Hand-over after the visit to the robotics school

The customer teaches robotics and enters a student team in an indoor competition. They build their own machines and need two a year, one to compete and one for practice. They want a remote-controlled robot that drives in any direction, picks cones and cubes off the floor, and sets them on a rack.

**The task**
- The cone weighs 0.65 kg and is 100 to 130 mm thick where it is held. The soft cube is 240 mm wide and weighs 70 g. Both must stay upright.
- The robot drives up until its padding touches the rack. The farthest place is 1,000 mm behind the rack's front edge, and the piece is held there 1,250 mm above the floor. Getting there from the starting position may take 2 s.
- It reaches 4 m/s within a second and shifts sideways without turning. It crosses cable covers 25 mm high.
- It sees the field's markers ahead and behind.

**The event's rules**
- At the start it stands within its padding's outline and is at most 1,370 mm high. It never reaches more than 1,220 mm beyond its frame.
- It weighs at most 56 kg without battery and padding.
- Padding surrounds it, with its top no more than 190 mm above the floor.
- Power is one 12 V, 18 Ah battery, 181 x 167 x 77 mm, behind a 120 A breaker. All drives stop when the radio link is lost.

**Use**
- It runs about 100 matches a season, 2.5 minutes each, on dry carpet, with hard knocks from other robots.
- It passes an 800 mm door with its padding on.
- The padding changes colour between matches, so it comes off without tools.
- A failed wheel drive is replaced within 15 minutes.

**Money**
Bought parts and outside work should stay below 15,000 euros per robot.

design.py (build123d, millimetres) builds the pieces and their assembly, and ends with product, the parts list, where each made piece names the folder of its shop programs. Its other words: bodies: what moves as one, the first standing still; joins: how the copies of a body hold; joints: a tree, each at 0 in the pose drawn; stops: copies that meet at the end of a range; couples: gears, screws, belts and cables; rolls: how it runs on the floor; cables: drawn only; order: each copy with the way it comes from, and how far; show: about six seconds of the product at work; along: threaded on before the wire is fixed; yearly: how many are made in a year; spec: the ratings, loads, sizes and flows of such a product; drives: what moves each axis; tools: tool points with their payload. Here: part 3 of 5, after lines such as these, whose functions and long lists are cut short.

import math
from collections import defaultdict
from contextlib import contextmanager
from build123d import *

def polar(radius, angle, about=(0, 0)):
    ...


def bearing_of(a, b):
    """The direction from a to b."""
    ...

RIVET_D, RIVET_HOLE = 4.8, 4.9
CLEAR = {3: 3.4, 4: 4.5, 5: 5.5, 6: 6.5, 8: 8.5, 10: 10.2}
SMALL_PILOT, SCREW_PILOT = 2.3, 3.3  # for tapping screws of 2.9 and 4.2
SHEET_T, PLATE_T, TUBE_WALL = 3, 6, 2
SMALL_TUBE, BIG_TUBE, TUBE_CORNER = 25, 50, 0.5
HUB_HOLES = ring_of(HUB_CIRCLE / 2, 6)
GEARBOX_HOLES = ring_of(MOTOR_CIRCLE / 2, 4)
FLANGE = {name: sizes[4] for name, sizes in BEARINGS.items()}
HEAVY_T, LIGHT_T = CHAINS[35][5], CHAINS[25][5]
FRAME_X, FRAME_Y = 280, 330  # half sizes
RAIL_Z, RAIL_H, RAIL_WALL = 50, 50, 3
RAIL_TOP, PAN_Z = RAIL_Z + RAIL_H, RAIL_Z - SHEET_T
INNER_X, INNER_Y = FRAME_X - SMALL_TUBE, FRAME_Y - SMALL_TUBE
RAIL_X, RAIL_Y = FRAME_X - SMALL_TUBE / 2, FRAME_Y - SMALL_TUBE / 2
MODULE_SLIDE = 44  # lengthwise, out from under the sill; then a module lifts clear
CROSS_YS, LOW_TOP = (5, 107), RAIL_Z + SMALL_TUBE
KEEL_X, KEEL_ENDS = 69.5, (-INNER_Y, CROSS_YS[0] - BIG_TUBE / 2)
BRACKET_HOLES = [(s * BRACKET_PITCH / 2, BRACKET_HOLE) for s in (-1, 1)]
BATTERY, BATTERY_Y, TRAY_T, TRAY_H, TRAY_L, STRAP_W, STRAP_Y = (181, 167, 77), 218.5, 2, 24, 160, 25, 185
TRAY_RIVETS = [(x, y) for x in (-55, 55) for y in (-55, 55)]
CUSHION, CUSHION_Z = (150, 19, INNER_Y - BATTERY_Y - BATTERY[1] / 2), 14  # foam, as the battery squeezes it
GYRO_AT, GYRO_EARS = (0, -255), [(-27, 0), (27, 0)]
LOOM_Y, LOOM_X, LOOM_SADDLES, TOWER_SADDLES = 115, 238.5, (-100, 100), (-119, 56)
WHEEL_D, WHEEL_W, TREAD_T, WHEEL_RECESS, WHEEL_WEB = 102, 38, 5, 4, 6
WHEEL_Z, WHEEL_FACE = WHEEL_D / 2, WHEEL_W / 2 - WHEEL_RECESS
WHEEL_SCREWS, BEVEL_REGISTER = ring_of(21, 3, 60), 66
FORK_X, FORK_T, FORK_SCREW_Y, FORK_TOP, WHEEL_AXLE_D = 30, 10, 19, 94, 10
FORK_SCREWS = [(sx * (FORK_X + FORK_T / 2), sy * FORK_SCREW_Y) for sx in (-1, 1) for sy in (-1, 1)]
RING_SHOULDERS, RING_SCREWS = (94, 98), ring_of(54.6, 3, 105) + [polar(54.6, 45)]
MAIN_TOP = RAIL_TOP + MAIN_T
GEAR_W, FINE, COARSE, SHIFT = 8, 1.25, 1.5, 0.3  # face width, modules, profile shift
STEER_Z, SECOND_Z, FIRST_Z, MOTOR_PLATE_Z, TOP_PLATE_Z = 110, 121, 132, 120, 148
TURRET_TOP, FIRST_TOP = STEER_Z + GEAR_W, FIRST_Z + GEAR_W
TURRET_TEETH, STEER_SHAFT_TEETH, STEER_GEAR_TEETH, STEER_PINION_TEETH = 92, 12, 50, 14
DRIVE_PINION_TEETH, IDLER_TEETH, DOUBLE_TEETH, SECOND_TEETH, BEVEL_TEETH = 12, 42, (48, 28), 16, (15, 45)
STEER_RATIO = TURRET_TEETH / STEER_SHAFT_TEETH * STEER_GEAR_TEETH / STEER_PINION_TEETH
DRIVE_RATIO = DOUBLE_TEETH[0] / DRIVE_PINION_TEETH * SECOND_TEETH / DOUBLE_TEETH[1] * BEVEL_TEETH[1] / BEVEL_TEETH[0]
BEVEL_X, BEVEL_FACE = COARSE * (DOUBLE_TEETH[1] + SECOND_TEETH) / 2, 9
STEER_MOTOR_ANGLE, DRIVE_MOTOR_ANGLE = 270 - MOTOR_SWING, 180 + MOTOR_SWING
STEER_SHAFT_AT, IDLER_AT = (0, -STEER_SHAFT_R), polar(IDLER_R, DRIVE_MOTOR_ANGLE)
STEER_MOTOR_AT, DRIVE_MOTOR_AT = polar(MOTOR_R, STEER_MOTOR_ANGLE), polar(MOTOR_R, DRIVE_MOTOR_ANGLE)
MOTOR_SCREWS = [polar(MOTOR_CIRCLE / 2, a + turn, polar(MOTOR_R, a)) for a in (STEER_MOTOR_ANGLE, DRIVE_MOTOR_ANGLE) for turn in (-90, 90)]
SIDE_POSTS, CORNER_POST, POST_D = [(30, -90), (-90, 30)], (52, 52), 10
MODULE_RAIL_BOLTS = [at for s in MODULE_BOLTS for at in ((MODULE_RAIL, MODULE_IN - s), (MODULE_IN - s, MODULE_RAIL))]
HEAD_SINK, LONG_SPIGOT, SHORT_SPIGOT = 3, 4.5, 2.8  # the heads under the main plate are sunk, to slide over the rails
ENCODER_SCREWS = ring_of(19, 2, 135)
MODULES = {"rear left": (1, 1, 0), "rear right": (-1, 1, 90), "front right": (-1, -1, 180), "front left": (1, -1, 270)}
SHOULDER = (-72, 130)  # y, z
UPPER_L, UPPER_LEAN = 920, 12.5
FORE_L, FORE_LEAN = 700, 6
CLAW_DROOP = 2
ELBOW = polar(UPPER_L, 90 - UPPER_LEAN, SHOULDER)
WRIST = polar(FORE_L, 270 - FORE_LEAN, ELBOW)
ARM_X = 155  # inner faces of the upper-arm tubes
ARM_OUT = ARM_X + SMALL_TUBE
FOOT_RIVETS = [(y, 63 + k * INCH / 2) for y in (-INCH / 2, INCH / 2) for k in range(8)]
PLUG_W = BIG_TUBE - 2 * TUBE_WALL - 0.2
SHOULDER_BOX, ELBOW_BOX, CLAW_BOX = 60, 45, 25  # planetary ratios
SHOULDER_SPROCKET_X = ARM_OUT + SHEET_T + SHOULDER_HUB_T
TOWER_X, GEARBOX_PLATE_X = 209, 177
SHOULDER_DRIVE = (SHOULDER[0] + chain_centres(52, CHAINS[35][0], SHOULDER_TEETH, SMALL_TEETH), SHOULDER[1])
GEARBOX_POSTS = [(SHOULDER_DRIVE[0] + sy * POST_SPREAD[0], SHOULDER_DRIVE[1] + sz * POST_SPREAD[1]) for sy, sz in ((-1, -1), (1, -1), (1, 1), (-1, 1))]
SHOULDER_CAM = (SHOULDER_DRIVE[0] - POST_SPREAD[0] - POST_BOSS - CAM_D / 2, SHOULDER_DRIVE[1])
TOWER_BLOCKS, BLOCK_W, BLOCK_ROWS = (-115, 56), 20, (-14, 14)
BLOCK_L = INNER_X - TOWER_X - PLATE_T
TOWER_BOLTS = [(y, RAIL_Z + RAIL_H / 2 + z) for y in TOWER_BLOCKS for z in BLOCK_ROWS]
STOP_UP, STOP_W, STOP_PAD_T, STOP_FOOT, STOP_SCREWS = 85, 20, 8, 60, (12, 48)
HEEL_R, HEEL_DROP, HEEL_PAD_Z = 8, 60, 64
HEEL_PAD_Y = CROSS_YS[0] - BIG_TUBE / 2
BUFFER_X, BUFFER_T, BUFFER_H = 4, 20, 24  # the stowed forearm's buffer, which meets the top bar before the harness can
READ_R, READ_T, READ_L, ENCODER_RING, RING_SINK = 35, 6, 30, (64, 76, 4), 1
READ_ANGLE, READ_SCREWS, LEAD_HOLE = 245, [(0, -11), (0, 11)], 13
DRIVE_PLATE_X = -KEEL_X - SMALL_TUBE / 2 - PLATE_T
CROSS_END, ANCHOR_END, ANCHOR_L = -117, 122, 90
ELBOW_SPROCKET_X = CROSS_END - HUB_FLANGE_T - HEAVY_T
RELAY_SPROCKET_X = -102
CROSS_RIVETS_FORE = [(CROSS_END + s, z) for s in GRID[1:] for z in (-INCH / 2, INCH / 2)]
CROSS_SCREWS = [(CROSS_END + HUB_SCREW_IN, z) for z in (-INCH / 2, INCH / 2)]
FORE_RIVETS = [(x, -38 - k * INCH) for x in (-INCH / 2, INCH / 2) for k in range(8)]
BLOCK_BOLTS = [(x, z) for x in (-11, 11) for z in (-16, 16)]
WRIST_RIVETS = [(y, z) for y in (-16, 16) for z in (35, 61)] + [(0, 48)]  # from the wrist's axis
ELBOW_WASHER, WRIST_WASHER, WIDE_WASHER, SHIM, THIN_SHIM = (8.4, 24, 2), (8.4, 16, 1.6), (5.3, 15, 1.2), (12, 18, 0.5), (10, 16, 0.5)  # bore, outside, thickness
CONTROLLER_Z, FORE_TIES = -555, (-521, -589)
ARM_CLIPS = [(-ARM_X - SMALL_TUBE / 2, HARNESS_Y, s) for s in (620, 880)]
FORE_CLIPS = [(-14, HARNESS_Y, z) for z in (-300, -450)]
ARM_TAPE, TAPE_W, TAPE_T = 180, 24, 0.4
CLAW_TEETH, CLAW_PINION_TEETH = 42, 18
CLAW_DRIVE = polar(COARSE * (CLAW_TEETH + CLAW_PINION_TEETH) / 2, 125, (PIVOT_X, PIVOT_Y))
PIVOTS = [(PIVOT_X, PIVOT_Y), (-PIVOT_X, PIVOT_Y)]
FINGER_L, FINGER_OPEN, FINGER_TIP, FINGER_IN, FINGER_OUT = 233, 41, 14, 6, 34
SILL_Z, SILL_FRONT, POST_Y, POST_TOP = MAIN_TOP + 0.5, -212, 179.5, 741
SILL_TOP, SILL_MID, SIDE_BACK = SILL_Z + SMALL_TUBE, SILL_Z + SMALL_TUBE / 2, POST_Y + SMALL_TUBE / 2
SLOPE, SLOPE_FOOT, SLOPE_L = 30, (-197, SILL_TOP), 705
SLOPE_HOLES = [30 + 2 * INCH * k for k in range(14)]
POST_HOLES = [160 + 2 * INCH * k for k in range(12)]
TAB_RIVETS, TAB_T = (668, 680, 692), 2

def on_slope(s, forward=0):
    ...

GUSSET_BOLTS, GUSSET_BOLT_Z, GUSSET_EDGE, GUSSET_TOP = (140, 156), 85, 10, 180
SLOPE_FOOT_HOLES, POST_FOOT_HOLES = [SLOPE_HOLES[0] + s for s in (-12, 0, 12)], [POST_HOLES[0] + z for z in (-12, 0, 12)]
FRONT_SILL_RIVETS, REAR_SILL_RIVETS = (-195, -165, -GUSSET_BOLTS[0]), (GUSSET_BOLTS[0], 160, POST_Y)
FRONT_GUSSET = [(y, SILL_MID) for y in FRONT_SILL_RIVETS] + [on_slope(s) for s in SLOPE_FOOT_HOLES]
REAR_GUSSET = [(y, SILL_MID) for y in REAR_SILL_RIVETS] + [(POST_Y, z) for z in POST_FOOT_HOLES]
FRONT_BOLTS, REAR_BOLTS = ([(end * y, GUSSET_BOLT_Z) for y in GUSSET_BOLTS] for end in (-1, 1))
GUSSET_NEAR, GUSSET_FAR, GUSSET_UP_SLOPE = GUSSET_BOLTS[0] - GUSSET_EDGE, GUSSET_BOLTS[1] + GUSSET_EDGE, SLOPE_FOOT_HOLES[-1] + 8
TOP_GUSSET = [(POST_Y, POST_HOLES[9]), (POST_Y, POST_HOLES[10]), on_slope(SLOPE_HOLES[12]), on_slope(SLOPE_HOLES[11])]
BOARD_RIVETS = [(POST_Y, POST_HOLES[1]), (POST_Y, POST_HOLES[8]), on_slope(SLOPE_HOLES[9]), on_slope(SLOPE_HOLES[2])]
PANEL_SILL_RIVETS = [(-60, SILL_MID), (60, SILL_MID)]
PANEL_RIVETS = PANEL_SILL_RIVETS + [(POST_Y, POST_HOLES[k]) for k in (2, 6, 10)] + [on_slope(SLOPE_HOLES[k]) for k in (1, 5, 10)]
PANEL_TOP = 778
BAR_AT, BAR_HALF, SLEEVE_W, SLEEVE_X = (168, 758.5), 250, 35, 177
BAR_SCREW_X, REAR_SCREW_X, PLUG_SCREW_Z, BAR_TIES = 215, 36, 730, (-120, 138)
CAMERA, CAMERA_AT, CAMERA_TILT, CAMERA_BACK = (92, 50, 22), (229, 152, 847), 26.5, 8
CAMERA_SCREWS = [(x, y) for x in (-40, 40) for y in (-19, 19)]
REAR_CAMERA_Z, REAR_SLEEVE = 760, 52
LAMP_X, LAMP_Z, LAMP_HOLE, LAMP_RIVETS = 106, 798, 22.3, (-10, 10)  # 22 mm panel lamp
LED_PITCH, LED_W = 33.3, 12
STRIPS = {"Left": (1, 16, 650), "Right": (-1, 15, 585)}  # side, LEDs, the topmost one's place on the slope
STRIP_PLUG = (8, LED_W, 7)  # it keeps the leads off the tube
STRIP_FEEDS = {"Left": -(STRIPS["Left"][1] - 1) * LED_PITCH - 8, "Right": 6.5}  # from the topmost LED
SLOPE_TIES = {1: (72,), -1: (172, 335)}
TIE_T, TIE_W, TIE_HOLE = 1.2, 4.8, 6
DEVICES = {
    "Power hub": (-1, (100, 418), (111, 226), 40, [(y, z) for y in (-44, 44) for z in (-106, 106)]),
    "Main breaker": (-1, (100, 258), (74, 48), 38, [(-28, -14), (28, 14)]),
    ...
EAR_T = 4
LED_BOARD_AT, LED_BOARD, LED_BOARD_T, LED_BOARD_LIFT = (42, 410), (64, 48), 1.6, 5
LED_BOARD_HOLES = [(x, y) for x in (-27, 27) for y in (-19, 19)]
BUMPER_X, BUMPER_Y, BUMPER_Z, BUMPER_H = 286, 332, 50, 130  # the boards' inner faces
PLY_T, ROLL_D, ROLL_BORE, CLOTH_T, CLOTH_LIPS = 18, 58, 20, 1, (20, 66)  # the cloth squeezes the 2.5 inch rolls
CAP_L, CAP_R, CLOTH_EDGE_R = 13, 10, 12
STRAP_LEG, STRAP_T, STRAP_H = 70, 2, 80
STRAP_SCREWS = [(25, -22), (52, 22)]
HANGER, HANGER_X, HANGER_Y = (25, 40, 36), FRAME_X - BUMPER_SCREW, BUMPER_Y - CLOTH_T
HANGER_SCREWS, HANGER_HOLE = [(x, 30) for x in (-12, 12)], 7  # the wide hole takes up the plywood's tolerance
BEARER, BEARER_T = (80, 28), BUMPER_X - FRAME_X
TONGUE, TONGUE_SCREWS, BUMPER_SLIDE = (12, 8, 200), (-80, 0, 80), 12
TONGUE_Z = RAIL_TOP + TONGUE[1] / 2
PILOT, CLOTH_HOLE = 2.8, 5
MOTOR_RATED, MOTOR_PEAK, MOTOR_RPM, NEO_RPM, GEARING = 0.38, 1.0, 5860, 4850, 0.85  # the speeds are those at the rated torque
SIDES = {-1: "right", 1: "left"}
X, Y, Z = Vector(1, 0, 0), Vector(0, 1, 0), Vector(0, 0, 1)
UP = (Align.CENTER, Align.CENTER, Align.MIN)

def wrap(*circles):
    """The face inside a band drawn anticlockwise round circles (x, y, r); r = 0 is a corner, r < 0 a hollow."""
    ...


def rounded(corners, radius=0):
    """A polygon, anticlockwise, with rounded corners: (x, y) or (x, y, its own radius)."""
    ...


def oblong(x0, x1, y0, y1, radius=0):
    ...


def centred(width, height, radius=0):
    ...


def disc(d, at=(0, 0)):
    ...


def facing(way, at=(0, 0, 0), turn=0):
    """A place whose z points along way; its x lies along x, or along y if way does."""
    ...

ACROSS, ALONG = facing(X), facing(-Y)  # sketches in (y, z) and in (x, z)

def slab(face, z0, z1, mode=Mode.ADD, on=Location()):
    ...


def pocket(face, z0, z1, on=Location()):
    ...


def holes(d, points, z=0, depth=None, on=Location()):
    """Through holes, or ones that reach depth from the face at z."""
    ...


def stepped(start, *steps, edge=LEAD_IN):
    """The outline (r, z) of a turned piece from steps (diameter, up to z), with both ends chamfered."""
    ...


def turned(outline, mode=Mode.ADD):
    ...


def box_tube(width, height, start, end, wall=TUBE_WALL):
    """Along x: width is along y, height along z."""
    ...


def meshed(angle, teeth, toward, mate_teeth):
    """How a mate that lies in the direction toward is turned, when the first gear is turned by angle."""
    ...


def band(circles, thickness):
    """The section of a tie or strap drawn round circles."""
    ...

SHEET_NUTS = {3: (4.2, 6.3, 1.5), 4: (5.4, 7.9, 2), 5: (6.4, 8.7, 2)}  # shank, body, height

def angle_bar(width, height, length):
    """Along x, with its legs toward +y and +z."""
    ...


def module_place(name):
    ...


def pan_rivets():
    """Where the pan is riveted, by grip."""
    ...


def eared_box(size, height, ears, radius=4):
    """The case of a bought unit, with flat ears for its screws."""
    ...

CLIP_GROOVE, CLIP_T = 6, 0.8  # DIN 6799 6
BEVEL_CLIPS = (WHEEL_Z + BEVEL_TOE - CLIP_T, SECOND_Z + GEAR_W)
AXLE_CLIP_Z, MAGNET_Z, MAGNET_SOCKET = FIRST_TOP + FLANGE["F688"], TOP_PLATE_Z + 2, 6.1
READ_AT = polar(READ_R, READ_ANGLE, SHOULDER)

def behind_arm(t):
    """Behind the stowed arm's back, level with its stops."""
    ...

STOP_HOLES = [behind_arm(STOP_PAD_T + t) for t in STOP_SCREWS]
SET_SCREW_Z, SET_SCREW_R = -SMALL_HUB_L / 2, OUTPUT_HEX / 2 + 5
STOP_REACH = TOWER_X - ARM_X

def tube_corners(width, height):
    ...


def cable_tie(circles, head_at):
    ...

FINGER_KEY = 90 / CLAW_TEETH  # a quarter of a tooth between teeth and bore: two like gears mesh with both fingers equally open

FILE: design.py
# ---------------------------------------------------------------- side frames; tubes lie along x, with z across the robot


def make_sill():
    with BuildPart() as piece:
        box_tube(SMALL_TUBE, SMALL_TUBE, SILL_FRONT, SIDE_BACK)
        holes(RIVET_HOLE, [(y, 0) for y in (*FRONT_SILL_RIVETS, *REAR_SILL_RIVETS, *[y for y, _ in PANEL_SILL_RIVETS])])
    return piece.part


def make_post():
    with BuildPart() as piece:
        box_tube(SMALL_TUBE, SMALL_TUBE, SILL_TOP, POST_TOP)
        holes(RIVET_HOLE, [(z, 0) for z in POST_FOOT_HOLES + POST_HOLES[1:]])
        holes(CLEAR[4], [(PLUG_SCREW_Z, 0)], SMALL_TUBE / 2, TUBE_WALL + 1, on=ALONG)
    return piece.part


def make_slope():
    reach = SMALL_TUBE * math.tan(math.radians(SLOPE))
    with BuildPart() as piece:
        box_tube(SMALL_TUBE, SMALL_TUBE, -SMALL_TUBE, SLOPE_L)
        pocket(rounded([(reach, -SMALL_TUBE), (-reach, SMALL_TUBE), (-BIG_TUBE, SMALL_TUBE), (-BIG_TUBE, -SMALL_TUBE)]), -SMALL_TUBE, SMALL_TUBE)
        holes(RIVET_HOLE, [(s, 0) for s in SLOPE_FOOT_HOLES + SLOPE_HOLES[1:]])
        holes(RIVET_HOLE, [(s, 0) for s in TAB_RIVETS], -SMALL_TUBE / 2, TUBE_WALL + 1, on=ALONG)
    return piece.part


GUSSET_LOW, GUSSET_STEP = GUSSET_BOLT_Z - GUSSET_EDGE, SILL_Z + 1.5  # the step clears the module's plate


def foot_gusset(outline, rivets, bolts):
    with BuildPart() as piece:
        slab(rounded(outline, 4), 0, SHEET_T)
        holes(RIVET_HOLE, rivets)
        holes(CLEAR[5], bolts)
    return piece.part


def make_front_gusset():
    front = SILL_FRONT + 4
    outline = [(-GUSSET_FAR, GUSSET_LOW), (-GUSSET_NEAR, GUSSET_LOW), (-GUSSET_NEAR, SILL_TOP), on_slope(GUSSET_UP_SLOPE, -GUSSET_EDGE), on_slope(GUSSET_UP_SLOPE, GUSSET_EDGE),
               (front, SILL_TOP), (front, GUSSET_STEP), (-GUSSET_FAR, GUSSET_STEP)]
    return foot_gusset(outline, FRONT_GUSSET, FRONT_BOLTS)


def make_rear_gusset():
    back = POST_Y + GUSSET_EDGE
    outline = [(GUSSET_NEAR, GUSSET_LOW), (GUSSET_FAR, GUSSET_LOW), (GUSSET_FAR, GUSSET_STEP), (back, GUSSET_STEP), (back, GUSSET_TOP), (POST_Y - GUSSET_EDGE, GUSSET_TOP), (GUSSET_NEAR, SILL_TOP)]
    return foot_gusset(outline, REAR_GUSSET, REAR_BOLTS)


def make_top_gusset():
    with BuildPart() as piece:
        slab(wrap(*[(*at, GUSSET_EDGE) for at in TOP_GUSSET]), 0, SHEET_T)
        holes(RIVET_HOLE, TOP_GUSSET)
    return piece.part


def make_slope_tab():
    with BuildPart() as piece:
        slab(oblong(TAB_RIVETS[0] - 8, TAB_RIVETS[-1] + 10, -10, 10, 2), 0, TAB_T)
        holes(RIVET_HOLE, [(s, 0) for s in TAB_RIVETS])
    return piece.part


def make_side_panel():
    def front(z):
        return SLOPE_FOOT[0] - SMALL_TUBE / 2 / math.cos(math.radians(SLOPE)) + (z - SILL_TOP) * math.tan(math.radians(SLOPE)), z

    gap = 1.5  # round the outer gussets
    near, over, up_slope = GUSSET_NEAR - gap, GUSSET_TOP + gap, GUSSET_UP_SLOPE + gap
    outline = [(-near, GUSSET_STEP), (near, GUSSET_STEP), (near, SILL_TOP + gap / 2), (POST_Y - GUSSET_EDGE - gap / 2, over), (SIDE_BACK, over), (SIDE_BACK, PANEL_TOP), front(PANEL_TOP),
               on_slope(up_slope, SMALL_TUBE / 2), on_slope(up_slope, -GUSSET_EDGE - gap / 2), (-near, SILL_TOP + gap / 2)]
    with BuildPart() as piece:
        slab(rounded(outline, 4), 0, SHEET_T)
        holes(RIVET_HOLE, PANEL_RIVETS)
        tie_holes(SLOPE_TIES)
    return piece.part


def device_screws(name):
    _, (y, z), _, _, ears = DEVICES[name]
    return [(y + a, z + b) for a, b in ears]


LED_BOARD_SCREWS = [(LED_BOARD_AT[0] + y, LED_BOARD_AT[1] + z) for y, z in LED_BOARD_HOLES]


def electronics_board(side):
    with BuildPart() as piece:
        slab(wrap(*[(*at, 10) for at in BOARD_RIVETS]), 0, SHEET_T)
        holes(RIVET_HOLE, BOARD_RIVETS)
        holes(SHEET_NUTS[4][0], [at for name in DEVICES if DEVICES[name][0] == side for at in device_screws(name)])
        if side > 0:
            holes(SHEET_NUTS[3][0], LED_BOARD_SCREWS)
        else:
            tie_holes([side])
    return piece.part


def make_power_panel():
    return electronics_board(-1)


def make_control_panel():
    return electronics_board(1)


def device_case(name, height=None, radius=4):
    _, _, size, high, ears = DEVICES[name]
    eared_box(size, height or high, ears, radius)


HUB_WAYS = [-76 + 17 * k for k in range(10)]


def make_power_hub():
    with BuildPart() as piece:
        device_case("Power hub", 26)
        with Locations(*[(x, y, 26) for x in (-15, 15) for y in HUB_WAYS]):
            Box(20, 9, 14, align=UP)  # breakers
        pocket(centred(44, 12, 2).moved(Pos(0, -100)), 25, 26)  # voltage display
    return piece.part


def make_hub_levers():
    with BuildPart() as piece:
        slab(centred(22, 170), 0, 3)
        with Locations(*[(0, y + s, 3) for y in HUB_WAYS for s in (-4, 4)]):
            Box(20, 6, 6, align=UP)
    return piece.part


def make_main_breaker():
    with BuildPart() as piece:
        slab(centred(*DEVICES["Main breaker"][2], 6), 0, EAR_T)
        slab(centred(38, 48, 5), EAR_T, 26)
        slab(centred(12, 46, 5), 26, 33)
        slab(oblong(-9, -6, -18, 2), 26, 30)  # reset lever
        with Locations(*[(x, y, 26) for x in (-14, 14) for y in (-19, 19)]):
            Cylinder(2.5, 0.8, align=UP)  # rivets
        for y, z in DEVICES["Main breaker"][4]:
            slab(disc(14, (y, -z)), EAR_T, 26)  # capped terminal
        holes(CLEAR[4], DEVICES["Main breaker"][4])
    return piece.part


def make_trip_button():
    with BuildPart() as piece:
        slab(centred(8, 8, 2), 0, 5)
    return piece.part


def make_battery_socket():
    """One half of the keyed two-pole connector; the other half slides in from -y."""
    _, _, (w, l), h, screws = DEVICES["Battery socket"]
    with BuildPart() as piece:
        slab(centred(w, h, 2), -l / 2, l / 2, on=Pos(0, 0, h / 2) * ALONG)
        holes(8.5, screws, h, h - EAR_T)
        holes(CLEAR[4], screws)
        pocket(oblong(-w / 2 + 2, w / 2 - 2, -l / 2, 15 - l / 2), 2, h / 2)
    return piece.part


def make_battery_plug():
    """In the socket's own coordinates."""
    _, _, (w, l), h, _ = DEVICES["Battery socket"]
    with BuildPart() as piece:
        slab(centred(w, h, 2), l / 2, l / 2 + 33, on=Pos(0, 0, h / 2) * ALONG)
        slab(oblong(-w / 2 + 2, w / 2 - 2, -l / 2, 15 - l / 2), 2, h / 2)
    return piece.part


def make_robot_controller():
    with BuildPart() as piece:
        device_case("Robot controller", 22, 8)
        slab(centred(96, 100, 6), 22, 32)
        for x in (-60, 60):
            pocket(Pos(x, 0) * centred(10, 100), 14, 22)  # signal headers
        with Locations(*[(x, 66, 22) for x in (-36, -10, 14, 36)]):
            Box(16, 9, 20, mode=Mode.SUBTRACT)  # power, CAN, USB and Ethernet sockets
    return piece.part


def make_network_switch():
    with BuildPart() as piece:
        device_case("Network switch")
        with Locations(*[(x, y, 11) for x in (-31, 31) for y in (-17, 0, 17)]):
            Box(24, 13, 11, mode=Mode.SUBTRACT)
    return piece.part


def make_switch_terminals():
    with BuildPart() as piece:
        slab(centred(10, 40), 0, 7)
        holes(3, [(0, -15 + 6 * k) for k in range(6)], 7, 4)
    return piece.part


def make_radio():
    with BuildPart() as piece:
        device_case("Radio", radius=14)
        fillet(piece.faces().sort_by(Axis.Z)[-1].edges(), 5)
        with Locations(*[(58, y, 15) for y in (-12, 8)]):
            Box(24, 14, 11, mode=Mode.SUBTRACT)
    return piece.part


def make_voltage_regulator():
    with BuildPart() as piece:
        device_case("Voltage regulator")
        for x in (-23, 23):
            pocket(Pos(x, 0) * centred(10, 36), 14, 20)  # spring terminals
    return piece.part


def make_led_board():
    with BuildPart() as piece:
        slab(centred(*LED_BOARD), 0, LED_BOARD_T)
        holes(3.2, LED_BOARD_HOLES)
    return piece.part


def make_led_strip(name):
    """Along -x from its topmost LED."""
    count = STRIPS[name][1]
    with BuildPart() as piece:
        slab(oblong(-(count - 1) * LED_PITCH - 12, 10, -LED_W / 2, LED_W / 2), 0, 2)
        with Locations(*[(-k * LED_PITCH, 0, 2) for k in range(count)]):
            Box(5, 5, 1.5, align=UP)
        with Locations((STRIP_FEEDS[name], 0)):
            Box(*STRIP_PLUG, align=UP)
    return piece.part


def make_slope_tie():
    """Round the slope, its LED strip and the edges of the panels on both sides; +y is forward."""
    x, y, r = SMALL_TUBE / 2 + SHEET_T, SMALL_TUBE / 2, 0.1
    corners = [(-x, -y, r), (x, -y, r), (x, y, r), (LED_W / 2, y + 2, r), (-LED_W / 2, y + 2, r), (-x, y, r)]
    return cable_tie(corners, (0, -y - 4))


def tie_holes(sides):
    holes(TIE_HOLE, [on_slope(s, -(SMALL_TUBE + TIE_T) / 2) for side in sides for s in SLOPE_TIES[side]])


def make_tape():
    """Black tape across the slope's front face, at each end of a strip."""
    with BuildPart() as piece:
        slab(centred(32, SMALL_TUBE - 1), 0, TAPE_T)
    return piece.part


# ---------------------------------------------------------------- top bar

CAMERA_PLACE = Plane(CAMERA_AT, X, (0, *polar(1, 180 + CAMERA_TILT))).location
BAR_POCKET, SLEEVE_UNDER = SMALL_TUBE + 0.4, BAR_AT[1] - SLEEVE_W / 2

BAR_SCREWS, REAR_SCREWS = [(x, BAR_AT[0]) for x in (-BAR_SCREW_X, BAR_SCREW_X)], [(x, BAR_AT[1]) for x in (-REAR_SCREW_X, REAR_SCREW_X)]
SLEEVE_FRONT = BAR_AT[0] - SLEEVE_W / 2
PLUG_L = 34


def make_top_bar():
    with BuildPart() as piece:
        box_tube(SMALL_TUBE, SMALL_TUBE, -BAR_HALF, BAR_HALF)
        holes(SCREW_PILOT, [(x, 0) for x, _ in BAR_SCREWS], -SMALL_TUBE / 2, TUBE_WALL + 1)
        holes(SCREW_PILOT, [(x, 0) for x, _ in REAR_SCREWS], SMALL_TUBE / 2, TUBE_WALL + 1, on=ALONG)
        holes(RIVET_HOLE, [(LAMP_X + x, 0) for x in LAMP_RIVETS], -SMALL_TUBE / 2, TUBE_WALL + 1, on=ALONG)
    return piece.part


def make_bar_tie():
    """Round the top bar and the leads that lie on it."""
    corners = tube_corners(SMALL_TUBE, SMALL_TUBE)
    return cable_tie([*corners[:3], (-8, 17.5, 9), (-10, 13, 9)], (4, -SMALL_TUBE / 2 - 4))


def bar_sleeve(x0, x1):
    slab(Pos(*BAR_AT) * centred(SLEEVE_W, SLEEVE_W, 5), x0, x1, on=ACROSS)


def make_left_camera_bracket():
    def on_camera(up, behind=0):
        return tuple((CAMERA_PLACE * Pos(0, up, -behind)).position)[1:]

    top, reach = BAR_AT[1] + SLEEVE_W / 2, 33
    head = [on_camera(reach), on_camera(-reach)]
    with BuildPart() as piece:
        bar_sleeve(SLEEVE_X, FRAME_X)
        slab(rounded([*head, on_camera(-reach, CAMERA_BACK), on_camera(reach, CAMERA_BACK)], 1), ARM_OUT + 1, FRAME_X, on=ACROSS)
        slab(rounded([(ARM_OUT + 25, top - 2), (FRAME_X, top - 2), (FRAME_X, head[1][1] + 4), (ARM_OUT + 4, head[1][1] + 4), (ARM_OUT + 25, top + 4)]), -head[1][0] - 8, -head[1][0], on=ALONG)
        slab(rounded([on_camera(reach - 2, 4), on_camera(-reach, 4), (BAR_AT[0] - 10, top - 2), (BAR_AT[0] - 10, POST_TOP), (SIDE_BACK, POST_TOP), (SIDE_BACK, top), (head[1][0] + 8, top), (head[1][0] + 8, head[1][1] + 4), on_camera(-reach, CAMERA_BACK), on_camera(reach - 2, CAMERA_BACK)]), INNER_X, FRAME_X, on=ACROSS)
        slab(Pos(RAIL_X, POST_Y) * centred(20.6, 20.6, 1), POST_TOP - PLUG_L, POST_TOP)
        pocket(rounded([on_slope(SLOPE_L + 0.5, f) for f in (-13, 20)] + [on_slope(SLOPE_L - 20, f) for f in (20, -13)]), INNER_X - 0.5, FRAME_X, on=ACROSS)
        pocket(Pos(*BAR_AT) * centred(BAR_POCKET, BAR_POCKET), SLEEVE_X, BAR_HALF, on=ACROSS)
        holes(CLEAR[4], BAR_SCREWS[-1:], SLEEVE_UNDER, 6)
        holes(SMALL_PILOT, CAMERA_SCREWS, 0, CAMERA_BACK + 2, on=CAMERA_PLACE)
        holes(SCREW_PILOT, [(RAIL_X, PLUG_SCREW_Z)], -POST_Y, 11, on=ALONG)
    return piece.part


def make_right_camera_bracket():
    with BuildPart() as piece:
        add(make_left_camera_bracket())
        mirror(about=Plane.YZ, mode=Mode.REPLACE)
    return piece.part


REAR_CAMERA_PLACE = facing(Y, (0, BAR_AT[0] + SLEEVE_W / 2 + CAMERA_BACK, REAR_CAMERA_Z), 180)


def make_rear_camera_bracket():
    with BuildPart() as piece:
        bar_sleeve(-REAR_SLEEVE, REAR_SLEEVE)
        slab(centred(2 * REAR_SLEEVE, 66), -CAMERA_BACK, 0, on=REAR_CAMERA_PLACE)
        slab(oblong(BAR_AT[0], BAR_AT[0] + SLEEVE_W / 2 + 1, BAR_AT[1] - SLEEVE_W / 2, BAR_AT[1] + SLEEVE_W / 2), -REAR_SLEEVE, REAR_SLEEVE, on=ACROSS)
        pocket(Pos(*BAR_AT) * centred(BAR_POCKET, BAR_POCKET), -REAR_SLEEVE, REAR_SLEEVE, on=ACROSS)
        holes(CLEAR[4], REAR_SCREWS, -SLEEVE_FRONT, 6, on=ALONG)
        holes(SMALL_PILOT, CAMERA_SCREWS, 0, CAMERA_BACK + 2, on=REAR_CAMERA_PLACE)
    return piece.part


CAMERA_WEB = 17


def make_camera():
    w, h, t = CAMERA
    with BuildPart() as piece:
        slab(centred(w, h, 5), 0, t)
        fillet(piece.faces().sort_by(Axis.Z)[-1].edges(), 1.5)
        pocket(Face(centred(w + 2, h + 2).outer_wire(), [centred(w - 1, h - 1, 4.5).outer_wire()]), 10, 11)
        pocket(disc(11), t - 2, t)
        holes(4, [(side * x, y) for side in (-1, 1) for x in (16, 27) for y in (-9, 0, 9)], t, 0.6)
        holes(6.2, CAMERA_SCREWS, t, t - CAMERA_WEB)
        holes(3.2, CAMERA_SCREWS)
        pocket(oblong(-30, -16, -h / 2, 10 - h / 2), 3, 14)  # Ethernet socket
    return piece.part


def make_lamp_bracket():
    with BuildPart() as piece:
        slab(wrap((-10, BAR_AT[1], 9), (10, BAR_AT[1], 9), (0, LAMP_Z, 18)), 0, TAB_T)
        holes(LAMP_HOLE, [(0, LAMP_Z)])
        holes(RIVET_HOLE, [(x, BAR_AT[1]) for x in LAMP_RIVETS])
    return piece.part


def make_lamp_lens():
    with BuildPart() as piece:
        turned(stepped(-12, (22, 0), (32, 12), edge=0))
        with Locations((0, 0, 12)):
            Sphere(16, arc_size1=0, align=UP)
    return piece.part


def make_lamp_body():
    with BuildPart() as piece:
        turned(stepped(-40, (26, -14), (30, -TAB_T), edge=1))
        pocket(disc(22), -13, 0)
    return piece.part


# ---------------------------------------------------------------- bumpers; sections are drawn as (outward from the boards' inner face, z)

BUMPER_TOP, BUMPER_MID = BUMPER_Z + BUMPER_H, BUMPER_Z + BUMPER_H / 2
END_BOARD_FROM = CAP_L - 1


def make_side_board():
    """In (y, z)."""
    with BuildPart() as piece:
        slab(oblong(-BUMPER_Y, BUMPER_Y, -BUMPER_H / 2, BUMPER_H / 2), 0, PLY_T)
        holes(PILOT, [(side * (BUMPER_Y - s), z * k) for side in (-1, 1) for s, z in STRAP_SCREWS for k in (-1, 1)])
        holes(CLEAR[5], [(y, TONGUE_Z - BUMPER_MID) for y in TONGUE_SCREWS])
    return piece.part


def make_bumper_pad():
    with BuildPart() as piece:
        slab(centred(*BEARER, 3), 0, BEARER_T)
    return piece.part


def make_bumper_tongue():
    """Along x; z runs from its free edge to the board."""
    width, thickness, length = TONGUE
    with BuildPart() as piece:
        slab(centred(length, thickness), 0, width)
        holes(5, [(x, 0) for x in TONGUE_SCREWS])
    return piece.part


END_HANGER_SCREWS = [(HANGER_X + x, k * (MAIN_TOP + z - BUMPER_MID)) for x, z in HANGER_SCREWS for k in (-1, 1)]


def make_end_board():
    """In (x, z); drilled alike above and below, so that it serves either hand."""
    with BuildPart() as piece:
        slab(oblong(END_BOARD_FROM, BUMPER_X, -BUMPER_H / 2, BUMPER_H / 2), 0, PLY_T)
        holes(PILOT, [(BUMPER_X - s, z * k) for s, z in STRAP_SCREWS for k in (-1, 1)] + END_HANGER_SCREWS)
    return piece.part


def make_corner_strap():
    """Round the boards' corner, which lies on the z axis; its legs run toward -x and -y."""
    out = PLY_T + STRAP_T
    section = [(out, -STRAP_LEG), (out, out, out), (-STRAP_LEG, out), (-STRAP_LEG, PLY_T), (PLY_T, PLY_T, PLY_T), (PLY_T, -STRAP_LEG)]
    with BuildPart() as piece:
        slab(rounded(section), -STRAP_H / 2, STRAP_H / 2)
        for on in (ACROSS, ALONG):
            holes(CLEAR[4], [(-s, z) for s, z in STRAP_SCREWS], on=on)
    return piece.part


def make_bumper_hanger():
    with BuildPart() as piece:
        angle_bar(*HANGER)
        holes(HANGER_HOLE, [(0, HANGER_Y - RAIL_Y)])
        holes(CLEAR[4], HANGER_SCREWS, on=ALONG)
    return piece.part


ROLL_U, ROLL_ZS = PLY_T + ROLL_D / 2, (BUMPER_MID - ROLL_D / 2, BUMPER_MID + ROLL_D / 2)
# What the cloth is drawn over: the board's edges and the two rolls
PADDING = [(CLOTH_T, BUMPER_Z + CLOTH_T, CLOTH_T), (PLY_T, BUMPER_Z + CLOTH_EDGE_R, CLOTH_EDGE_R), *[(ROLL_U, z, ROLL_D / 2) for z in ROLL_ZS],
           (PLY_T, BUMPER_TOP - CLOTH_EDGE_R, CLOTH_EDGE_R), (CLOTH_T, BUMPER_TOP - CLOTH_T, CLOTH_T)]


def padding(grow=0, back=None):
    """back: the section runs on to there, with square corners."""
    circles = [(u, z, r + grow) for u, z, r in PADDING]
    return wrap(*circles) if back is None else wrap((back, BUMPER_Z - grow, 0), *circles[1:-1], (back, BUMPER_TOP + grow, 0))


def across_corner(section, beyond=0):
    """A section drawn taut across a corner on the z axis, from the plane y = 0 to the plane x = 0."""
    way = (Y - X).normalized()
    with BuildPart() as piece:
        extrude(Pos(-20 * way) * ALONG * section, 160, dir=way)
        slab(oblong(-beyond, 100, -beyond, 100), -ROLL_D, 2 * BUMPER_TOP, Mode.INTERSECT)
    return piece.part


def make_foam_roll():
    """Bent round the left half of the frame; the cloth squeezes it flat at the corners."""
    section = Face(disc(ROLL_D, (ROLL_U, 0)).outer_wire(), [disc(ROLL_BORE, (ROLL_U, 0)).outer_wire()])
    with BuildPart() as piece:
        slab(section, -BUMPER_Y, 0, on=Pos(BUMPER_X, 0) * ALONG)
        add(Pos(BUMPER_X, BUMPER_Y) * across_corner(section))
        slab(section, END_BOARD_FROM, BUMPER_X, on=Pos(0, BUMPER_Y) * ACROSS)
        mirror(about=Plane.XZ)
    return piece.part


def cloth_wrap(length, screws=()):
    """Along x, with the outside toward +y; both edges fold behind the board."""
    with BuildPart() as piece:
        slab(band(PADDING, CLOTH_T), -length / 2, length / 2, on=ACROSS)
        pocket(oblong(-2 * CLOTH_T, CLOTH_T, BUMPER_Z + CLOTH_LIPS[0], BUMPER_TOP - CLOTH_LIPS[1]), -length / 2, length / 2, on=ACROSS)
        if screws:
            holes(CLOTH_HOLE, screws, 0, 2 * CLOTH_T, on=ALONG)
    return piece.part


END_CLOTH_L, END_CLOTH_X = BUMPER_X - CAP_L, (BUMPER_X + CAP_L) / 2
END_CLOTH_HOLES = [(hand * (HANGER_X + x - END_CLOTH_X), MAIN_TOP + z) for hand in (-1, 1) for x, z in HANGER_SCREWS]


def make_side_cloth():
    return cloth_wrap(2 * BUMPER_Y)


def make_end_cloth():
    return cloth_wrap(END_CLOTH_L, END_CLOTH_HOLES)


def make_corner_cloth():
    with BuildPart() as piece:
        add(across_corner(padding(CLOTH_T, back=-2)))
        add(across_corner(padding(back=-2), 1), mode=Mode.SUBTRACT)
    return piece.part


def cap_padding(grow=0, depth=0):
    """The rounded end of a bumper half, rising along z from where the end cloth stops."""
    with BuildPart() as piece:
        slab(padding(grow), -depth, CAP_L)
        with BuildPart(mode=Mode.INTERSECT) as crown:
            slab(padding(grow, back=-5), -depth, CAP_L - 0.5 - CLOTH_T + grow)
            fillet([edge for edge in crown.faces().sort_by(Axis.Z)[-1].edges() if edge.center().X > -4], CAP_R + grow)
    return piece.part


def make_cap_cloth():
    with BuildPart() as piece:
        add(cap_padding(CLOTH_T))
        add(cap_padding(0, 1), mode=Mode.SUBTRACT)
    return piece.part


# ---------------------------------------------------------------- putting it together


def numbers(vector):
    return [round(v, 4) for v in vector]


def spots(points, z=0, way=1, on=Location()):
    """Places on the face at z, whose own z points along way times the face's."""
    return [on * Pos(*at, z) * Rot(0 if way > 0 else 180, 0, 0) for at in points]


def spot(z=0, way=1, at=(0, 0), on=Location()):
    return spots([at], z, way, on)[0]


def across(side, x, thickness, at=(0, 0)):
    """The place of a plate drawn in (y, z), which begins x from the middle on that side."""
    return facing(X, (min(side * x, side * (x + thickness)), *at))


class Bench:
    """Records where each copy sits, what it moves with, and the step that puts it there."""

    def __init__(self):
        self.places, self.bodies = defaultdict(list), defaultdict(list, chassis=[])
        self.order, self.joins, self.joints, self.couples, self.drives, self.wheels = [], [], [], [], [], []
        self.frame, self.body, self.steps = Location(), "chassis", self.order

    def point(self, at):
        return numbers((self.frame * Pos(*at)).position)

    def direction(self, way):
        return numbers((self.frame * Pos(way)).position - self.frame.position)

    @contextmanager
    def within(self, frame=Location(), body=None):
        before = self.frame, self.body
        self.frame, self.body = self.frame * frame, body or self.body
        yield
        self.frame, self.body = before

    @contextmanager
    def aside(self, name, way=None, travel=0):
        outer, self.steps = self.steps, []
        yield
        outer.append({"group": name, "steps": self.steps})
        self.steps = outer
        self.step(["@" + name], way, travel)

    def copy(self, name, place, body=None):
        self.places[name].append(self.frame * place)
        copy = f"{name}-{len(self.places[name])}"
        self.bodies[body or self.body].append(copy)
        return copy

    def step(self, copies, way=None, travel=0):
        """way: a direction, several moves, or how a chain, tie or cloth gets there."""
        if isinstance(way, str):
            self.steps.append({"put": copies, "in_place": way})
        elif isinstance(way, list):
            self.steps.append({"put": copies, "path": [self.direction(move) for move in way]})
        else:
            self.steps.append({"put": copies, **({"from": self.direction(way), "travel": travel} if way else {})})
        return copies

    def each(self, name, places, way=None, travel=60, body=None):
        return self.step([self.copy(name, place, body) for place in places], way, travel)

    def put(self, name, place=Location(), way=None, travel=60, body=None):
        return self.each(name, [place], way, travel, body)[0]

    def insert(self, name, places, travel, then=None):
        """Fasteners go in along their own axis; then: the moves that bring them in front of their holes."""
        way = Plane(places[0]).z_dir
        return self.each(name, places, [travel * way, *then] if then else way, travel)

    def join(self, a, b, how):
        self.joins.append([a, b, how])

    def screws(self, d, length, places, then=None):
        self.insert(f"{'Cap screw' if length > 60 else 'Screw'} M{d}x{length}", places, length + 2, then)

    def bolts(self, d, length, points, head, nut, on=Location()):
        way = 1 if head > nut else -1
        self.screws(d, length, spots(points, head, way, on))
        self.insert(f"Nut M{d}", spots(points, nut, -way, on), length - abs(head - nut) + 2)

    def rivets(self, grip, places):
        return self.insert(f"Rivet {grip} mm grip", places, grip + 6)

    def insert_clip(self, place, body=None):
        self.put("E-clip", place, -Plane(place).x_dir, 15, body)

    def bearing(self, name, place, housing, shaft_body):
        rings = [self.copy(f"{name} outer ring", place), self.copy(f"{name} inner ring", place, shaft_body)]
        self.step(rings, Plane(place).z_dir, 12)
        self.join(rings[0], housing, "press")

    def hinge(self, name, on, moves, at, axis, span=None):
        self.joints.append({"name": name, "type": "hinge", "on": on, "moves": moves, "at": self.point(at), "axis": self.direction(axis), **({"range": span} if span else {})})

    def couple(self, follows, drive, between, ratio, **how):
        self.couples.append({"follows": follows, "drive": drive, "between": between, "ratio": round(ratio, 5), **how})

    def drive(self, joint, motor, ratio, motors=1, rpm=MOTOR_RPM, **how):
        torque = motors * ratio * GEARING
        self.drives.append({"joint": joint, "by": motor, "rated": round(MOTOR_RATED * torque, 1), "peak": round(MOTOR_PEAK * torque, 1), "speed": round(6 * rpm / ratio), **how})


def fit_wheel(b, name):
    wheel, turret, face = f"{name} wheel", f"{name} turret", FORK_X + FORK_T
    with b.aside(wheel, -Z, 90):
        with b.within(facing(X, (0, 0, WHEEL_Z), 90), wheel):
            hub = b.put("Wheel hub")
            tread = b.put("Tread", way=Z)
            b.join(tread, hub, "glue")
            b.bearing("F6800", spot(WHEEL_FACE), hub, turret)
            b.bearing("F6800", spot(-WHEEL_W / 2, -1), hub, turret)
            gear = b.put("Bevel gear", spot(BEVEL_X), Z)
            b.screws(4, 12, spots(WHEEL_SCREWS, WHEEL_FACE - WHEEL_WEB, -1))
            b.put("Wheel axle", way=Z, travel=80, body=turret)
            b.put("Wheel spacer", spot(-FORK_X), -Z, body=turret)
        for side in (-1, 1):
            b.put("Fork", across(side, FORK_X, FORK_T), side * X, 20)
        b.insert("Wide washer M5", [facing(X, (face, 0, WHEEL_Z))], 10)
        b.screws(5, 12, [facing(X, (face + WIDE_WASHER[2], 0, WHEEL_Z))])
        b.each("Dowel sleeve", spots(FORK_SCREWS), Z, 10)
    b.screws(5, 35, spots(FORK_SCREWS, TURRET_TOP))
    b.wheels.append([wheel, tread])
    return gear


def fit_turret(b, name):
    """Every turret stands with its wheel along y."""
    turret, wheel, shaft, double = (f"{name} {what}" for what in ("turret", "wheel", "bevel shaft", "double gear"))
    on_bevel = (BEVEL_X, 0)
    with b.within(Rot(0, 0, -MODULES[name][2]), turret):
        base = b.put("Turret base", way=-Z)
        b.bearing("F6800", spot(FORK_TOP, -1, on_bevel), base, shaft)
        ring = b.put("Turret gear", way=Z)
        b.bearing("F6800", spot(TURRET_TOP, 1, on_bevel), ring, shaft)
        axle = b.put("Centre axle", way=Z)
        b.join(axle, ring, "press")
        b.join(b.put("Magnet", spot(MAGNET_Z), Z), axle, "glue")
        with b.aside(shaft, -Z, 60), b.within(spot(at=on_bevel), shaft):
            b.put("Bevel shaft")
            pinion = b.put("Bevel pinion", spot(WHEEL_Z, -1), -Z, 25)
            b.insert_clip(spot(BEVEL_CLIPS[0] + CLIP_T, -1))
        second = b.put("Second gear", spot(at=on_bevel), Z, body=shaft)
        b.insert_clip(spot(SECOND_Z + GEAR_W, 1, on_bevel) * Rot(0, 0, 180), shaft)
        bevel = fit_wheel(b, name)
        with b.aside(double, Z, 50), b.within(Rot(0, 0, DOUBLE_TURN), double):
            gear, small = b.put("Double gear"), b.put("Double gear ring", way=-Z, travel=12)
            b.join(small, gear, "press")
            b.bearing("F688", spot(FIRST_TOP), gear, turret)
            b.bearing("F688", spot(SECOND_Z, -1), gear, turret)
        b.insert_clip(spot(AXLE_CLIP_Z))
        b.hinge(f"{name} steering", "chassis", turret, (0, 0, RAIL_TOP), Z)
        b.hinge(wheel, turret, wheel, (0, 0, WHEEL_Z), X)
        b.hinge(shaft, turret, shaft, (*on_bevel, MAIN_TOP), Z)
        b.hinge(double, turret, double, (0, 0, FIRST_Z), Z)
    b.couple(shaft, wheel, [pinion, bevel], BEVEL_TEETH[1] / BEVEL_TEETH[0])
    b.couple(double, shaft, [small, second], -SECOND_TEETH / DOUBLE_TEETH[1])
    return ring, gear


DOUBLE_TURN = meshed(0, SECOND_TEETH, 180, DOUBLE_TEETH[1])
IDLER_TURN = meshed(DOUBLE_TURN, DOUBLE_TEETH[0], DRIVE_MOTOR_ANGLE, IDLER_TEETH)
DRIVE_PINION_TURN = meshed(IDLER_TURN, IDLER_TEETH, DRIVE_MOTOR_ANGLE, DRIVE_PINION_TEETH)
STEER_SHAFT_TURN = meshed(0, TURRET_TEETH, 270, STEER_SHAFT_TEETH)
STEER_PINION_TURN = meshed(STEER_SHAFT_TURN, STEER_GEAR_TEETH, bearing_of(STEER_SHAFT_AT, STEER_MOTOR_AT), STEER_PINION_TEETH)


def fit_module_motor(b, rotor, pinion, at, angle, turn):
    face, spun = spot(MOTOR_PLATE_Z, 1, at), Rot(0, 0, turn)
    motor = b.step([b.copy("Module motor", face * Rot(0, 0, angle)), b.copy("Module rotor", face * spun, rotor)], -Z, 30)
    pinion = b.put(pinion, spot(at=at) * spun, Z, 20, rotor)
    b.insert_clip(spot(FIRST_TOP, 1, at) * spun, rotor)
    b.hinge(rotor, "chassis", rotor, (*at, MOTOR_PLATE_Z), Z)
    return motor, pinion


def build_module(b, name):
    steering, shaft, idler, drive_rotor, steer_rotor = (f"{name} {what}" for what in ("steering", "steering shaft", "idler", "drive rotor", "steering rotor"))
    shaft_place, plate_top, lid_top = spot(at=STEER_SHAFT_AT) * Rot(0, 0, STEER_SHAFT_TURN), MOTOR_PLATE_Z + PLATE_T, TOP_PLATE_Z + PLATE_T
    main = b.put("Main plate")
    b.step([b.copy("Turret outer ring", spot(RAIL_TOP)), b.copy("Turret inner ring", spot(RAIL_TOP), f"{name} turret")], -Z, 20)
    b.screws(5, 6, spots(RING_SCREWS, RAIL_TOP, -1))
    b.bearing("F686", spot(MAIN_TOP, 1, STEER_SHAFT_AT), main, shaft)
    turret_gear, double_gear = fit_turret(b, name)
    geared_shaft = b.put("Steering shaft", shaft_place, Z, body=shaft)
    b.each("Motor plate spacer", spots(SIDE_POSTS), Z)
    with b.aside(f"{name} motors", Z, 130):
        plate = b.put("Motor plate")
        b.join(b.put("Idler post", spot(at=IDLER_AT), Z, 12), plate, "press")
        drive_motor, drive_pinion = fit_module_motor(b, drive_rotor, "Drive pinion", DRIVE_MOTOR_AT, DRIVE_MOTOR_ANGLE, DRIVE_PINION_TURN)
        steer_motor, steer_pinion = fit_module_motor(b, steer_rotor, "Steering pinion", STEER_MOTOR_AT, STEER_MOTOR_ANGLE, STEER_PINION_TURN)
        b.screws(5, 12, spots(MOTOR_SCREWS, plate_top))
    b.each("Short standoff", spots(SIDE_POSTS), Z)
    b.screws(5, 30, spots(SIDE_POSTS, RAIL_TOP + HEAD_SINK, -1))
    steering_gear = b.put("Steering gear", shaft_place, Z, body=shaft)
    b.put("Gear spacer", spot(FIRST_TOP, 1, STEER_SHAFT_AT), Z, body=shaft)
    with b.aside(idler, Z, 40), b.within(spot(at=IDLER_AT) * Rot(0, 0, IDLER_TURN), idler):
        idler_gear = b.put("Idler gear")
        b.bearing("F688", spot(FIRST_TOP), idler_gear, "chassis")
        b.bearing("F688", spot(FIRST_Z, -1), idler_gear, "chassis")
    b.put("Gear spacer", spot(FIRST_TOP + FLANGE["F688"], 1, IDLER_AT), Z)
    b.put("Long standoff", spot(MAIN_TOP, 1, CORNER_POST), Z)
    b.screws(5, 16, [spot(RAIL_TOP, -1, CORNER_POST)])
    with b.aside(f"{name} lid", Z, 30):
        b.bearing("F688", spot(TOP_PLATE_Z, -1, STEER_SHAFT_AT), b.put("Top plate"), shaft)
        b.put("Steering encoder", spot(lid_top), Z)
        b.screws(3, 8, spots(ENCODER_SCREWS, lid_top + 2))
    b.screws(5, 16, spots([*SIDE_POSTS, CORNER_POST], lid_top))
    b.hinge(shaft, "chassis", shaft, (*STEER_SHAFT_AT, FIRST_Z), Z)
    b.hinge(idler, "chassis", idler, (*IDLER_AT, FIRST_Z), Z)
    # True while the steering stands. The double gear is coaxial with the turret, so steering also rolls the wheel a little, which the controller takes out
    b.couple(idler, f"{name} double gear", [idler_gear, double_gear], -DOUBLE_TEETH[0] / IDLER_TEETH)
    b.couple(drive_rotor, idler, [drive_pinion, idler_gear], -IDLER_TEETH / DRIVE_PINION_TEETH)
    b.couple(shaft, steering, [geared_shaft, turret_gear], -TURRET_TEETH / STEER_SHAFT_TEETH)
    b.couple(steer_rotor, shaft, [steer_pinion, steering_gear], -STEER_GEAR_TEETH / STEER_PINION_TEETH)
    b.drive(f"{name} wheel", drive_motor, DRIVE_RATIO, **{"with": steering})
    b.drive(steering, steer_motor, STEER_RATIO)


def build_frame(b):
    rail_mid, low_mid, lengthwise = RAIL_Z + RAIL_H / 2, RAIL_Z + SMALL_TUBE / 2, Rot(0, 0, 90)
    b.put("Floor pan", spot(PAN_Z))
    for side, name in SIDES.items():
        b.put(f"{name.capitalize()} side rail", Pos(side * RAIL_X, 0, rail_mid) * lengthwise, Z)
    ends = b.each("End rail", [Pos(0, side * RAIL_Y, rail_mid) for side in (-1, 1)], Z)
    cross = b.each("Cross rail", [Pos(0, y, low_mid) for y in CROSS_YS], Z)
    b.each("Keel", [Pos(side * KEEL_X, 0, low_mid) * lengthwise for side in (-1, 1)], Z)
    for grip, points in pan_rivets().items():
        b.rivets(grip, spots(points, PAN_Z, -1))
    for side in (-1, 1):
        corners = [Pos(side * INNER_X, y, LOW_TOP) * Rot(0, 0, side * 90) for y in CROSS_YS]
        b.each("Rail bracket", corners, Z)
        b.rivets(SHEET_T + TUBE_WALL, [at for on in corners for at in spots(BRACKET_HOLES, SHEET_T, 1, on)])
        b.rivets(SHEET_T + RAIL_WALL, [at for on in corners for at in spots(BRACKET_HOLES, -SHEET_T, -1, on * ALONG)])
    for pad in b.each("Stop pad", [facing(-Y, (side * (ARM_X + SMALL_TUBE / 2), HEEL_PAD_Y, HEEL_PAD_Z)) for side in SIDES], -Y, 15):
        b.join(pad, cross[0], "glue")
    for saddle in b.each("Wire saddle", [Pos(x, LOOM_Y, LOW_TOP) * lengthwise for x in LOOM_SADDLES], Z):
        b.join(saddle, cross[1], "glue")
    with b.within(Pos(*GYRO_AT, RAIL_Z)):
        b.put("Gyro", way=Z)
        b.bolts(4, 16, GYRO_EARS, EAR_T, -SHEET_T)
    with b.within(Pos(0, BATTERY_Y, RAIL_Z)):
        tray = b.put("Battery tray", way=Z)
        b.rivets(TRAY_T + SHEET_T, spots(TRAY_RIVETS, TRAY_T))
        b.join(b.put("Battery pad", spot(TRAY_T), Z), tray, "glue")
        for end, rail_at_end in ((-1, cross[1]), (1, ends[1])):
            b.join(b.put("Battery cushion", facing(end * Y, (0, end * BATTERY[1] / 2, CUSHION_Z)), Z), rail_at_end, "glue")


def fit_modules(b):
    """Each is lowered beyond its corner and slid in under the sill, so that four screws free it."""
    for name, (_, end, _) in MODULES.items():
        with b.aside(f"{name} module", [end * MODULE_SLIDE * Y, 70 * Z, end * 250 * Y]), b.within(module_place(name)):
            build_module(b, name)
        b.screws(5, 60, spots(MODULE_RAIL_BOLTS, PAN_Z, -1, module_place(name)))


def fit_gear_motor(b, name, kind, ratio, joint_on):
    """On the face of the frame in hand, with its output along z. The output and the rotor turn about the robot's x or z."""
    output, rotor = f"{name} output", f"{name} rotor"
    unit = [b.copy(f"{kind} gearbox", Location()), b.copy(f"{kind} motor", Location()), b.copy(f"{kind} rotor", Location(), rotor), b.copy(f"{kind} output", OUTPUT_TURNS.get(kind, Location()), output)]
    b.step(unit, -Z, 70)
    way = Z if sum(b.direction(Z)) > 0 else -Z
    b.hinge(output, joint_on, output, (0, 0, 0), way)
    b.hinge(rotor, joint_on, rotor, (0, 0, 0), way)
    b.couple(rotor, output, unit[2:], ratio, unit=True)
    return unit[1:3]


def fit_small_sprocket(b, body, z):
    with b.within(spot(z), body):
        sprocket = b.put("Small sprocket", way=Z)
        b.insert("Set screw", [facing(Y, (0, SET_SCREW_R, SET_SCREW_Z))], 8)
    return sprocket


def fit_read_head(b, x, way):
    with b.within(spot(x, way, on=ACROSS * Pos(*READ_AT) * Rot(0, 0, READ_ANGLE))):
        b.put("Read head", way=Z)
        b.screws(3, 8, spots(READ_SCREWS, 3))


SHOULDER_TEETH_Z, ELBOW_TEETH_Z = SHOULDER_SPROCKET_X - GEARBOX_PLATE_X, DRIVE_PLATE_X + PLATE_T - RELAY_SPROCKET_X - HEAVY_T
CLAW_PINION_TURN = meshed(FINGER_OPEN - 90 + FINGER_KEY, CLAW_TEETH, bearing_of(PIVOTS[0], CLAW_DRIVE), CLAW_PINION_TEETH)
OUTPUT_TURNS = {"Claw": Rot(0, 0, -CLAW_PINION_TURN)}


def fit_cam(b, x, side, at, pushes):
    """On the face at x, which looks toward side; it pushes toward +y or -y."""
    b.put("Chain cam", facing(X, (min(x, x + side * PLATE_T), *at), 0 if pushes > 0 else 180), side * X, 15)
    b.screws(5, 12, [spot(x + side * PLATE_T, side, at, ACROSS)])


def build_tower(b, side):
    name, out, outside = f"{SIDES[side]} shoulder", side * X, TOWER_X + PLATE_T
    with b.aside(f"{name} drive", Z, 200):
        b.put("Gearbox plate", across(side, GEARBOX_PLATE_X, PLATE_T))
        with b.within(facing(out, (side * GEARBOX_PLATE_X, *SHOULDER_DRIVE))):
            motor = fit_gear_motor(b, name, "Shoulder", SHOULDER_BOX, "chassis")
            b.screws(5, 16, spots(GEARBOX_HOLES, PLATE_T))
            sprocket = fit_small_sprocket(b, f"{name} output", SHOULDER_TEETH_Z)
        b.each("Gearbox standoff", spots(GEARBOX_POSTS, side * (GEARBOX_PLATE_X + PLATE_T), side, ACROSS), out)
        b.screws(5, 16, spots(GEARBOX_POSTS, side * GEARBOX_PLATE_X, -side, ACROSS))
        with b.aside(f"{name} tower", out, 30):
            b.put("Tower", across(side, TOWER_X, PLATE_T))
            fit_read_head(b, side * TOWER_X, -side)
            blocks = b.each("Tower spacer", [across(side, outside, BLOCK_L, (y, RAIL_Z + RAIL_H / 2)) for y in TOWER_BLOCKS], out)
            b.screws(6, 20, spots(TOWER_BOLTS, side * TOWER_X, -side, ACROSS))
        with b.aside(f"{name} bearing", out, 45):
            plate = b.put("Bearing plate", across(side, outside, PLATE_T))
            b.bearing("F6001", spot(side * outside, -side, SHOULDER_DRIVE, ACROSS), plate, f"{name} output")
        b.screws(5, 25, spots(GEARBOX_POSTS, side * (outside + PLATE_T), side, ACROSS))
        fit_cam(b, side * outside, side, SHOULDER_CAM, 1)
    b.insert("Screw M6x16", spots(TOWER_BOLTS, side * (INNER_X + RAIL_WALL), side, ACROSS), 42)
    for y, block in zip(TOWER_SADDLES, blocks):
        b.join(b.put("Wire saddle", Pos(side * LOOM_X, y, RAIL_TOP), Z), block, "glue")
    return motor, sprocket


def fit_stop(b, side):
    """Behind the stowed arm; x runs back from the pad, y inward from the tower."""
    back = Vector(0, *polar(1, -UPPER_LEAN))
    place = Plane((side * TOWER_X, *behind_arm(STOP_PAD_T)), back, back.cross(-side * X)).location
    with b.aside(f"{SIDES[side]} stop", Y, 150), b.within(place):
        block = b.put("Stop block", spot(-STOP_W / 2))
        b.join(b.put("Stop pad", facing(-X, (0, STOP_REACH - SMALL_TUBE / 2, 0)), -X, 15), block, "glue")
    b.screws(8, 20, spots(STOP_HOLES, side * (TOWER_X + PLATE_T), side, ACROSS))


ARM_PLACE = Pos(0, *SHOULDER) * Rot(-UPPER_LEAN, 0, 0)
FORE_PLACE = Pos(0, *ELBOW) * Rot(-FORE_LEAN, 0, 0)
CLAW_PLACE = Pos(0, *WRIST) * Rot(CLAW_DROOP, 0, 0)


def build_arm_side(b, side):
    out, inside, outside = side * X, side * (ARM_X - SHEET_T), side * (ARM_OUT + SHEET_T)
    with b.within(ARM_PLACE, "upper arm"):
        tube = facing(X, (side * (ARM_X + SMALL_TUBE / 2), 0, 0), 90)
        arm = b.put("Arm tube", tube)
        for at in ARM_CLIPS if side < 0 else ():
            b.join(b.put("Harness clip", Pos(*at), Y), arm, "glue")
        b.put("Tube plug", tube * Pos(UPPER_L, 0), Z)
        block = b.put("Foot block", across(side, ARM_X, SMALL_TUBE), -Z)
        b.bearing("F6804", spot(side * ARM_X, -side, on=ACROSS), block, "chassis")
        b.put("Foot plate", across(side, ARM_X - SHEET_T, SHEET_T), -out)
        b.put("Foot plate", across(side, ARM_OUT, SHEET_T), out)
        b.rivets(SHEET_T + TUBE_WALL, spots(FOOT_RIVETS, inside, -side, ACROSS))
        b.rivets(SHEET_T + TUBE_WALL, spots(FOOT_RIVETS, outside, side, ACROSS))
        hub = b.put("Shoulder hub", spot(outside, side, on=ACROSS), out)
        b.bearing("3804", spot(side * (SHOULDER_SPROCKET_X + HEAVY_T), side, on=ACROSS), hub, "chassis")
        sprocket = b.put("Shoulder sprocket", spot(side * SHOULDER_SPROCKET_X, side, on=ACROSS), out)
        b.bolts(5, 55, HUB_HOLES, inside, side * (SHOULDER_SPROCKET_X + HEAVY_T), ACROSS)
        b.join(b.put("Encoder ring", spot(side * (SHOULDER_SPROCKET_X + HEAVY_T - RING_SINK), side, on=ACROSS), out), sprocket, "glue")
        b.join(b.put("Arm tape", Pos(side * (ARM_X + SMALL_TUBE / 2), 0, ARM_TAPE), "wound"), arm, "glue")
    return sprocket

def build_forearm(b):
    half, face = BIG_TUBE / 2, BIG_TUBE / 2 + SHEET_T
    tube = b.put("Forearm tube")
    block = b.put("Bearing block", ACROSS, Z)
    b.bearing("F6804", spot(PLUG_W / 2, on=ACROSS), block, "upper arm")
    b.put("Cross tube", way=-X)
    hub = b.put("Sprocket hub", spot(CROSS_END, -1, on=ACROSS), -X)
    for way in (1, -1):
        b.put("Elbow gusset", spot(min(way * half, way * face), on=ALONG), -way * Y)
        b.rivets(SHEET_T + TUBE_WALL, spots(FORE_RIVETS + CROSS_RIVETS_FORE, way * face, way, ALONG))
        b.screws(5, 12, spots(CROSS_SCREWS, way * face, way, ALONG))
    b.bolts(5, 65, BLOCK_BOLTS, -face, face, ALONG)
    b.bearing("3804", spot(ELBOW_SPROCKET_X, -1, on=ACROSS), hub, "upper arm")
    sprocket = b.put("Elbow sprocket", spot(ELBOW_SPROCKET_X, on=ACROSS), -X)
    b.screws(5, 12, spots(HUB_HOLES, ELBOW_SPROCKET_X, -1, ACROSS))
    for side in (-1, 1):
        b.put("Wrist plate", across(side, half, SHEET_T, (0, -FORE_L)), side * X)
        b.rivets(SHEET_T + TUBE_WALL, spots(WRIST_RIVETS, side * face, side, ACROSS * Pos(0, -FORE_L)))
    for at in FORE_CLIPS:
        b.join(b.put("Harness clip", Pos(*at), Y), tube, "glue")
    b.join(b.put("Forearm buffer", FORE_PLACE.inverse() * spot(BUFFER_X, on=ACROSS), Y), tube, "glue")
    controller = b.put("Claw controller", Pos(0, half, CONTROLLER_Z), Y)
    for tie in b.each("Forearm tie", [spot(z) for z in FORE_TIES], "tied"):
        b.join(tie, tube, "tie")
        b.join(tie, controller, "tie")
    return sprocket
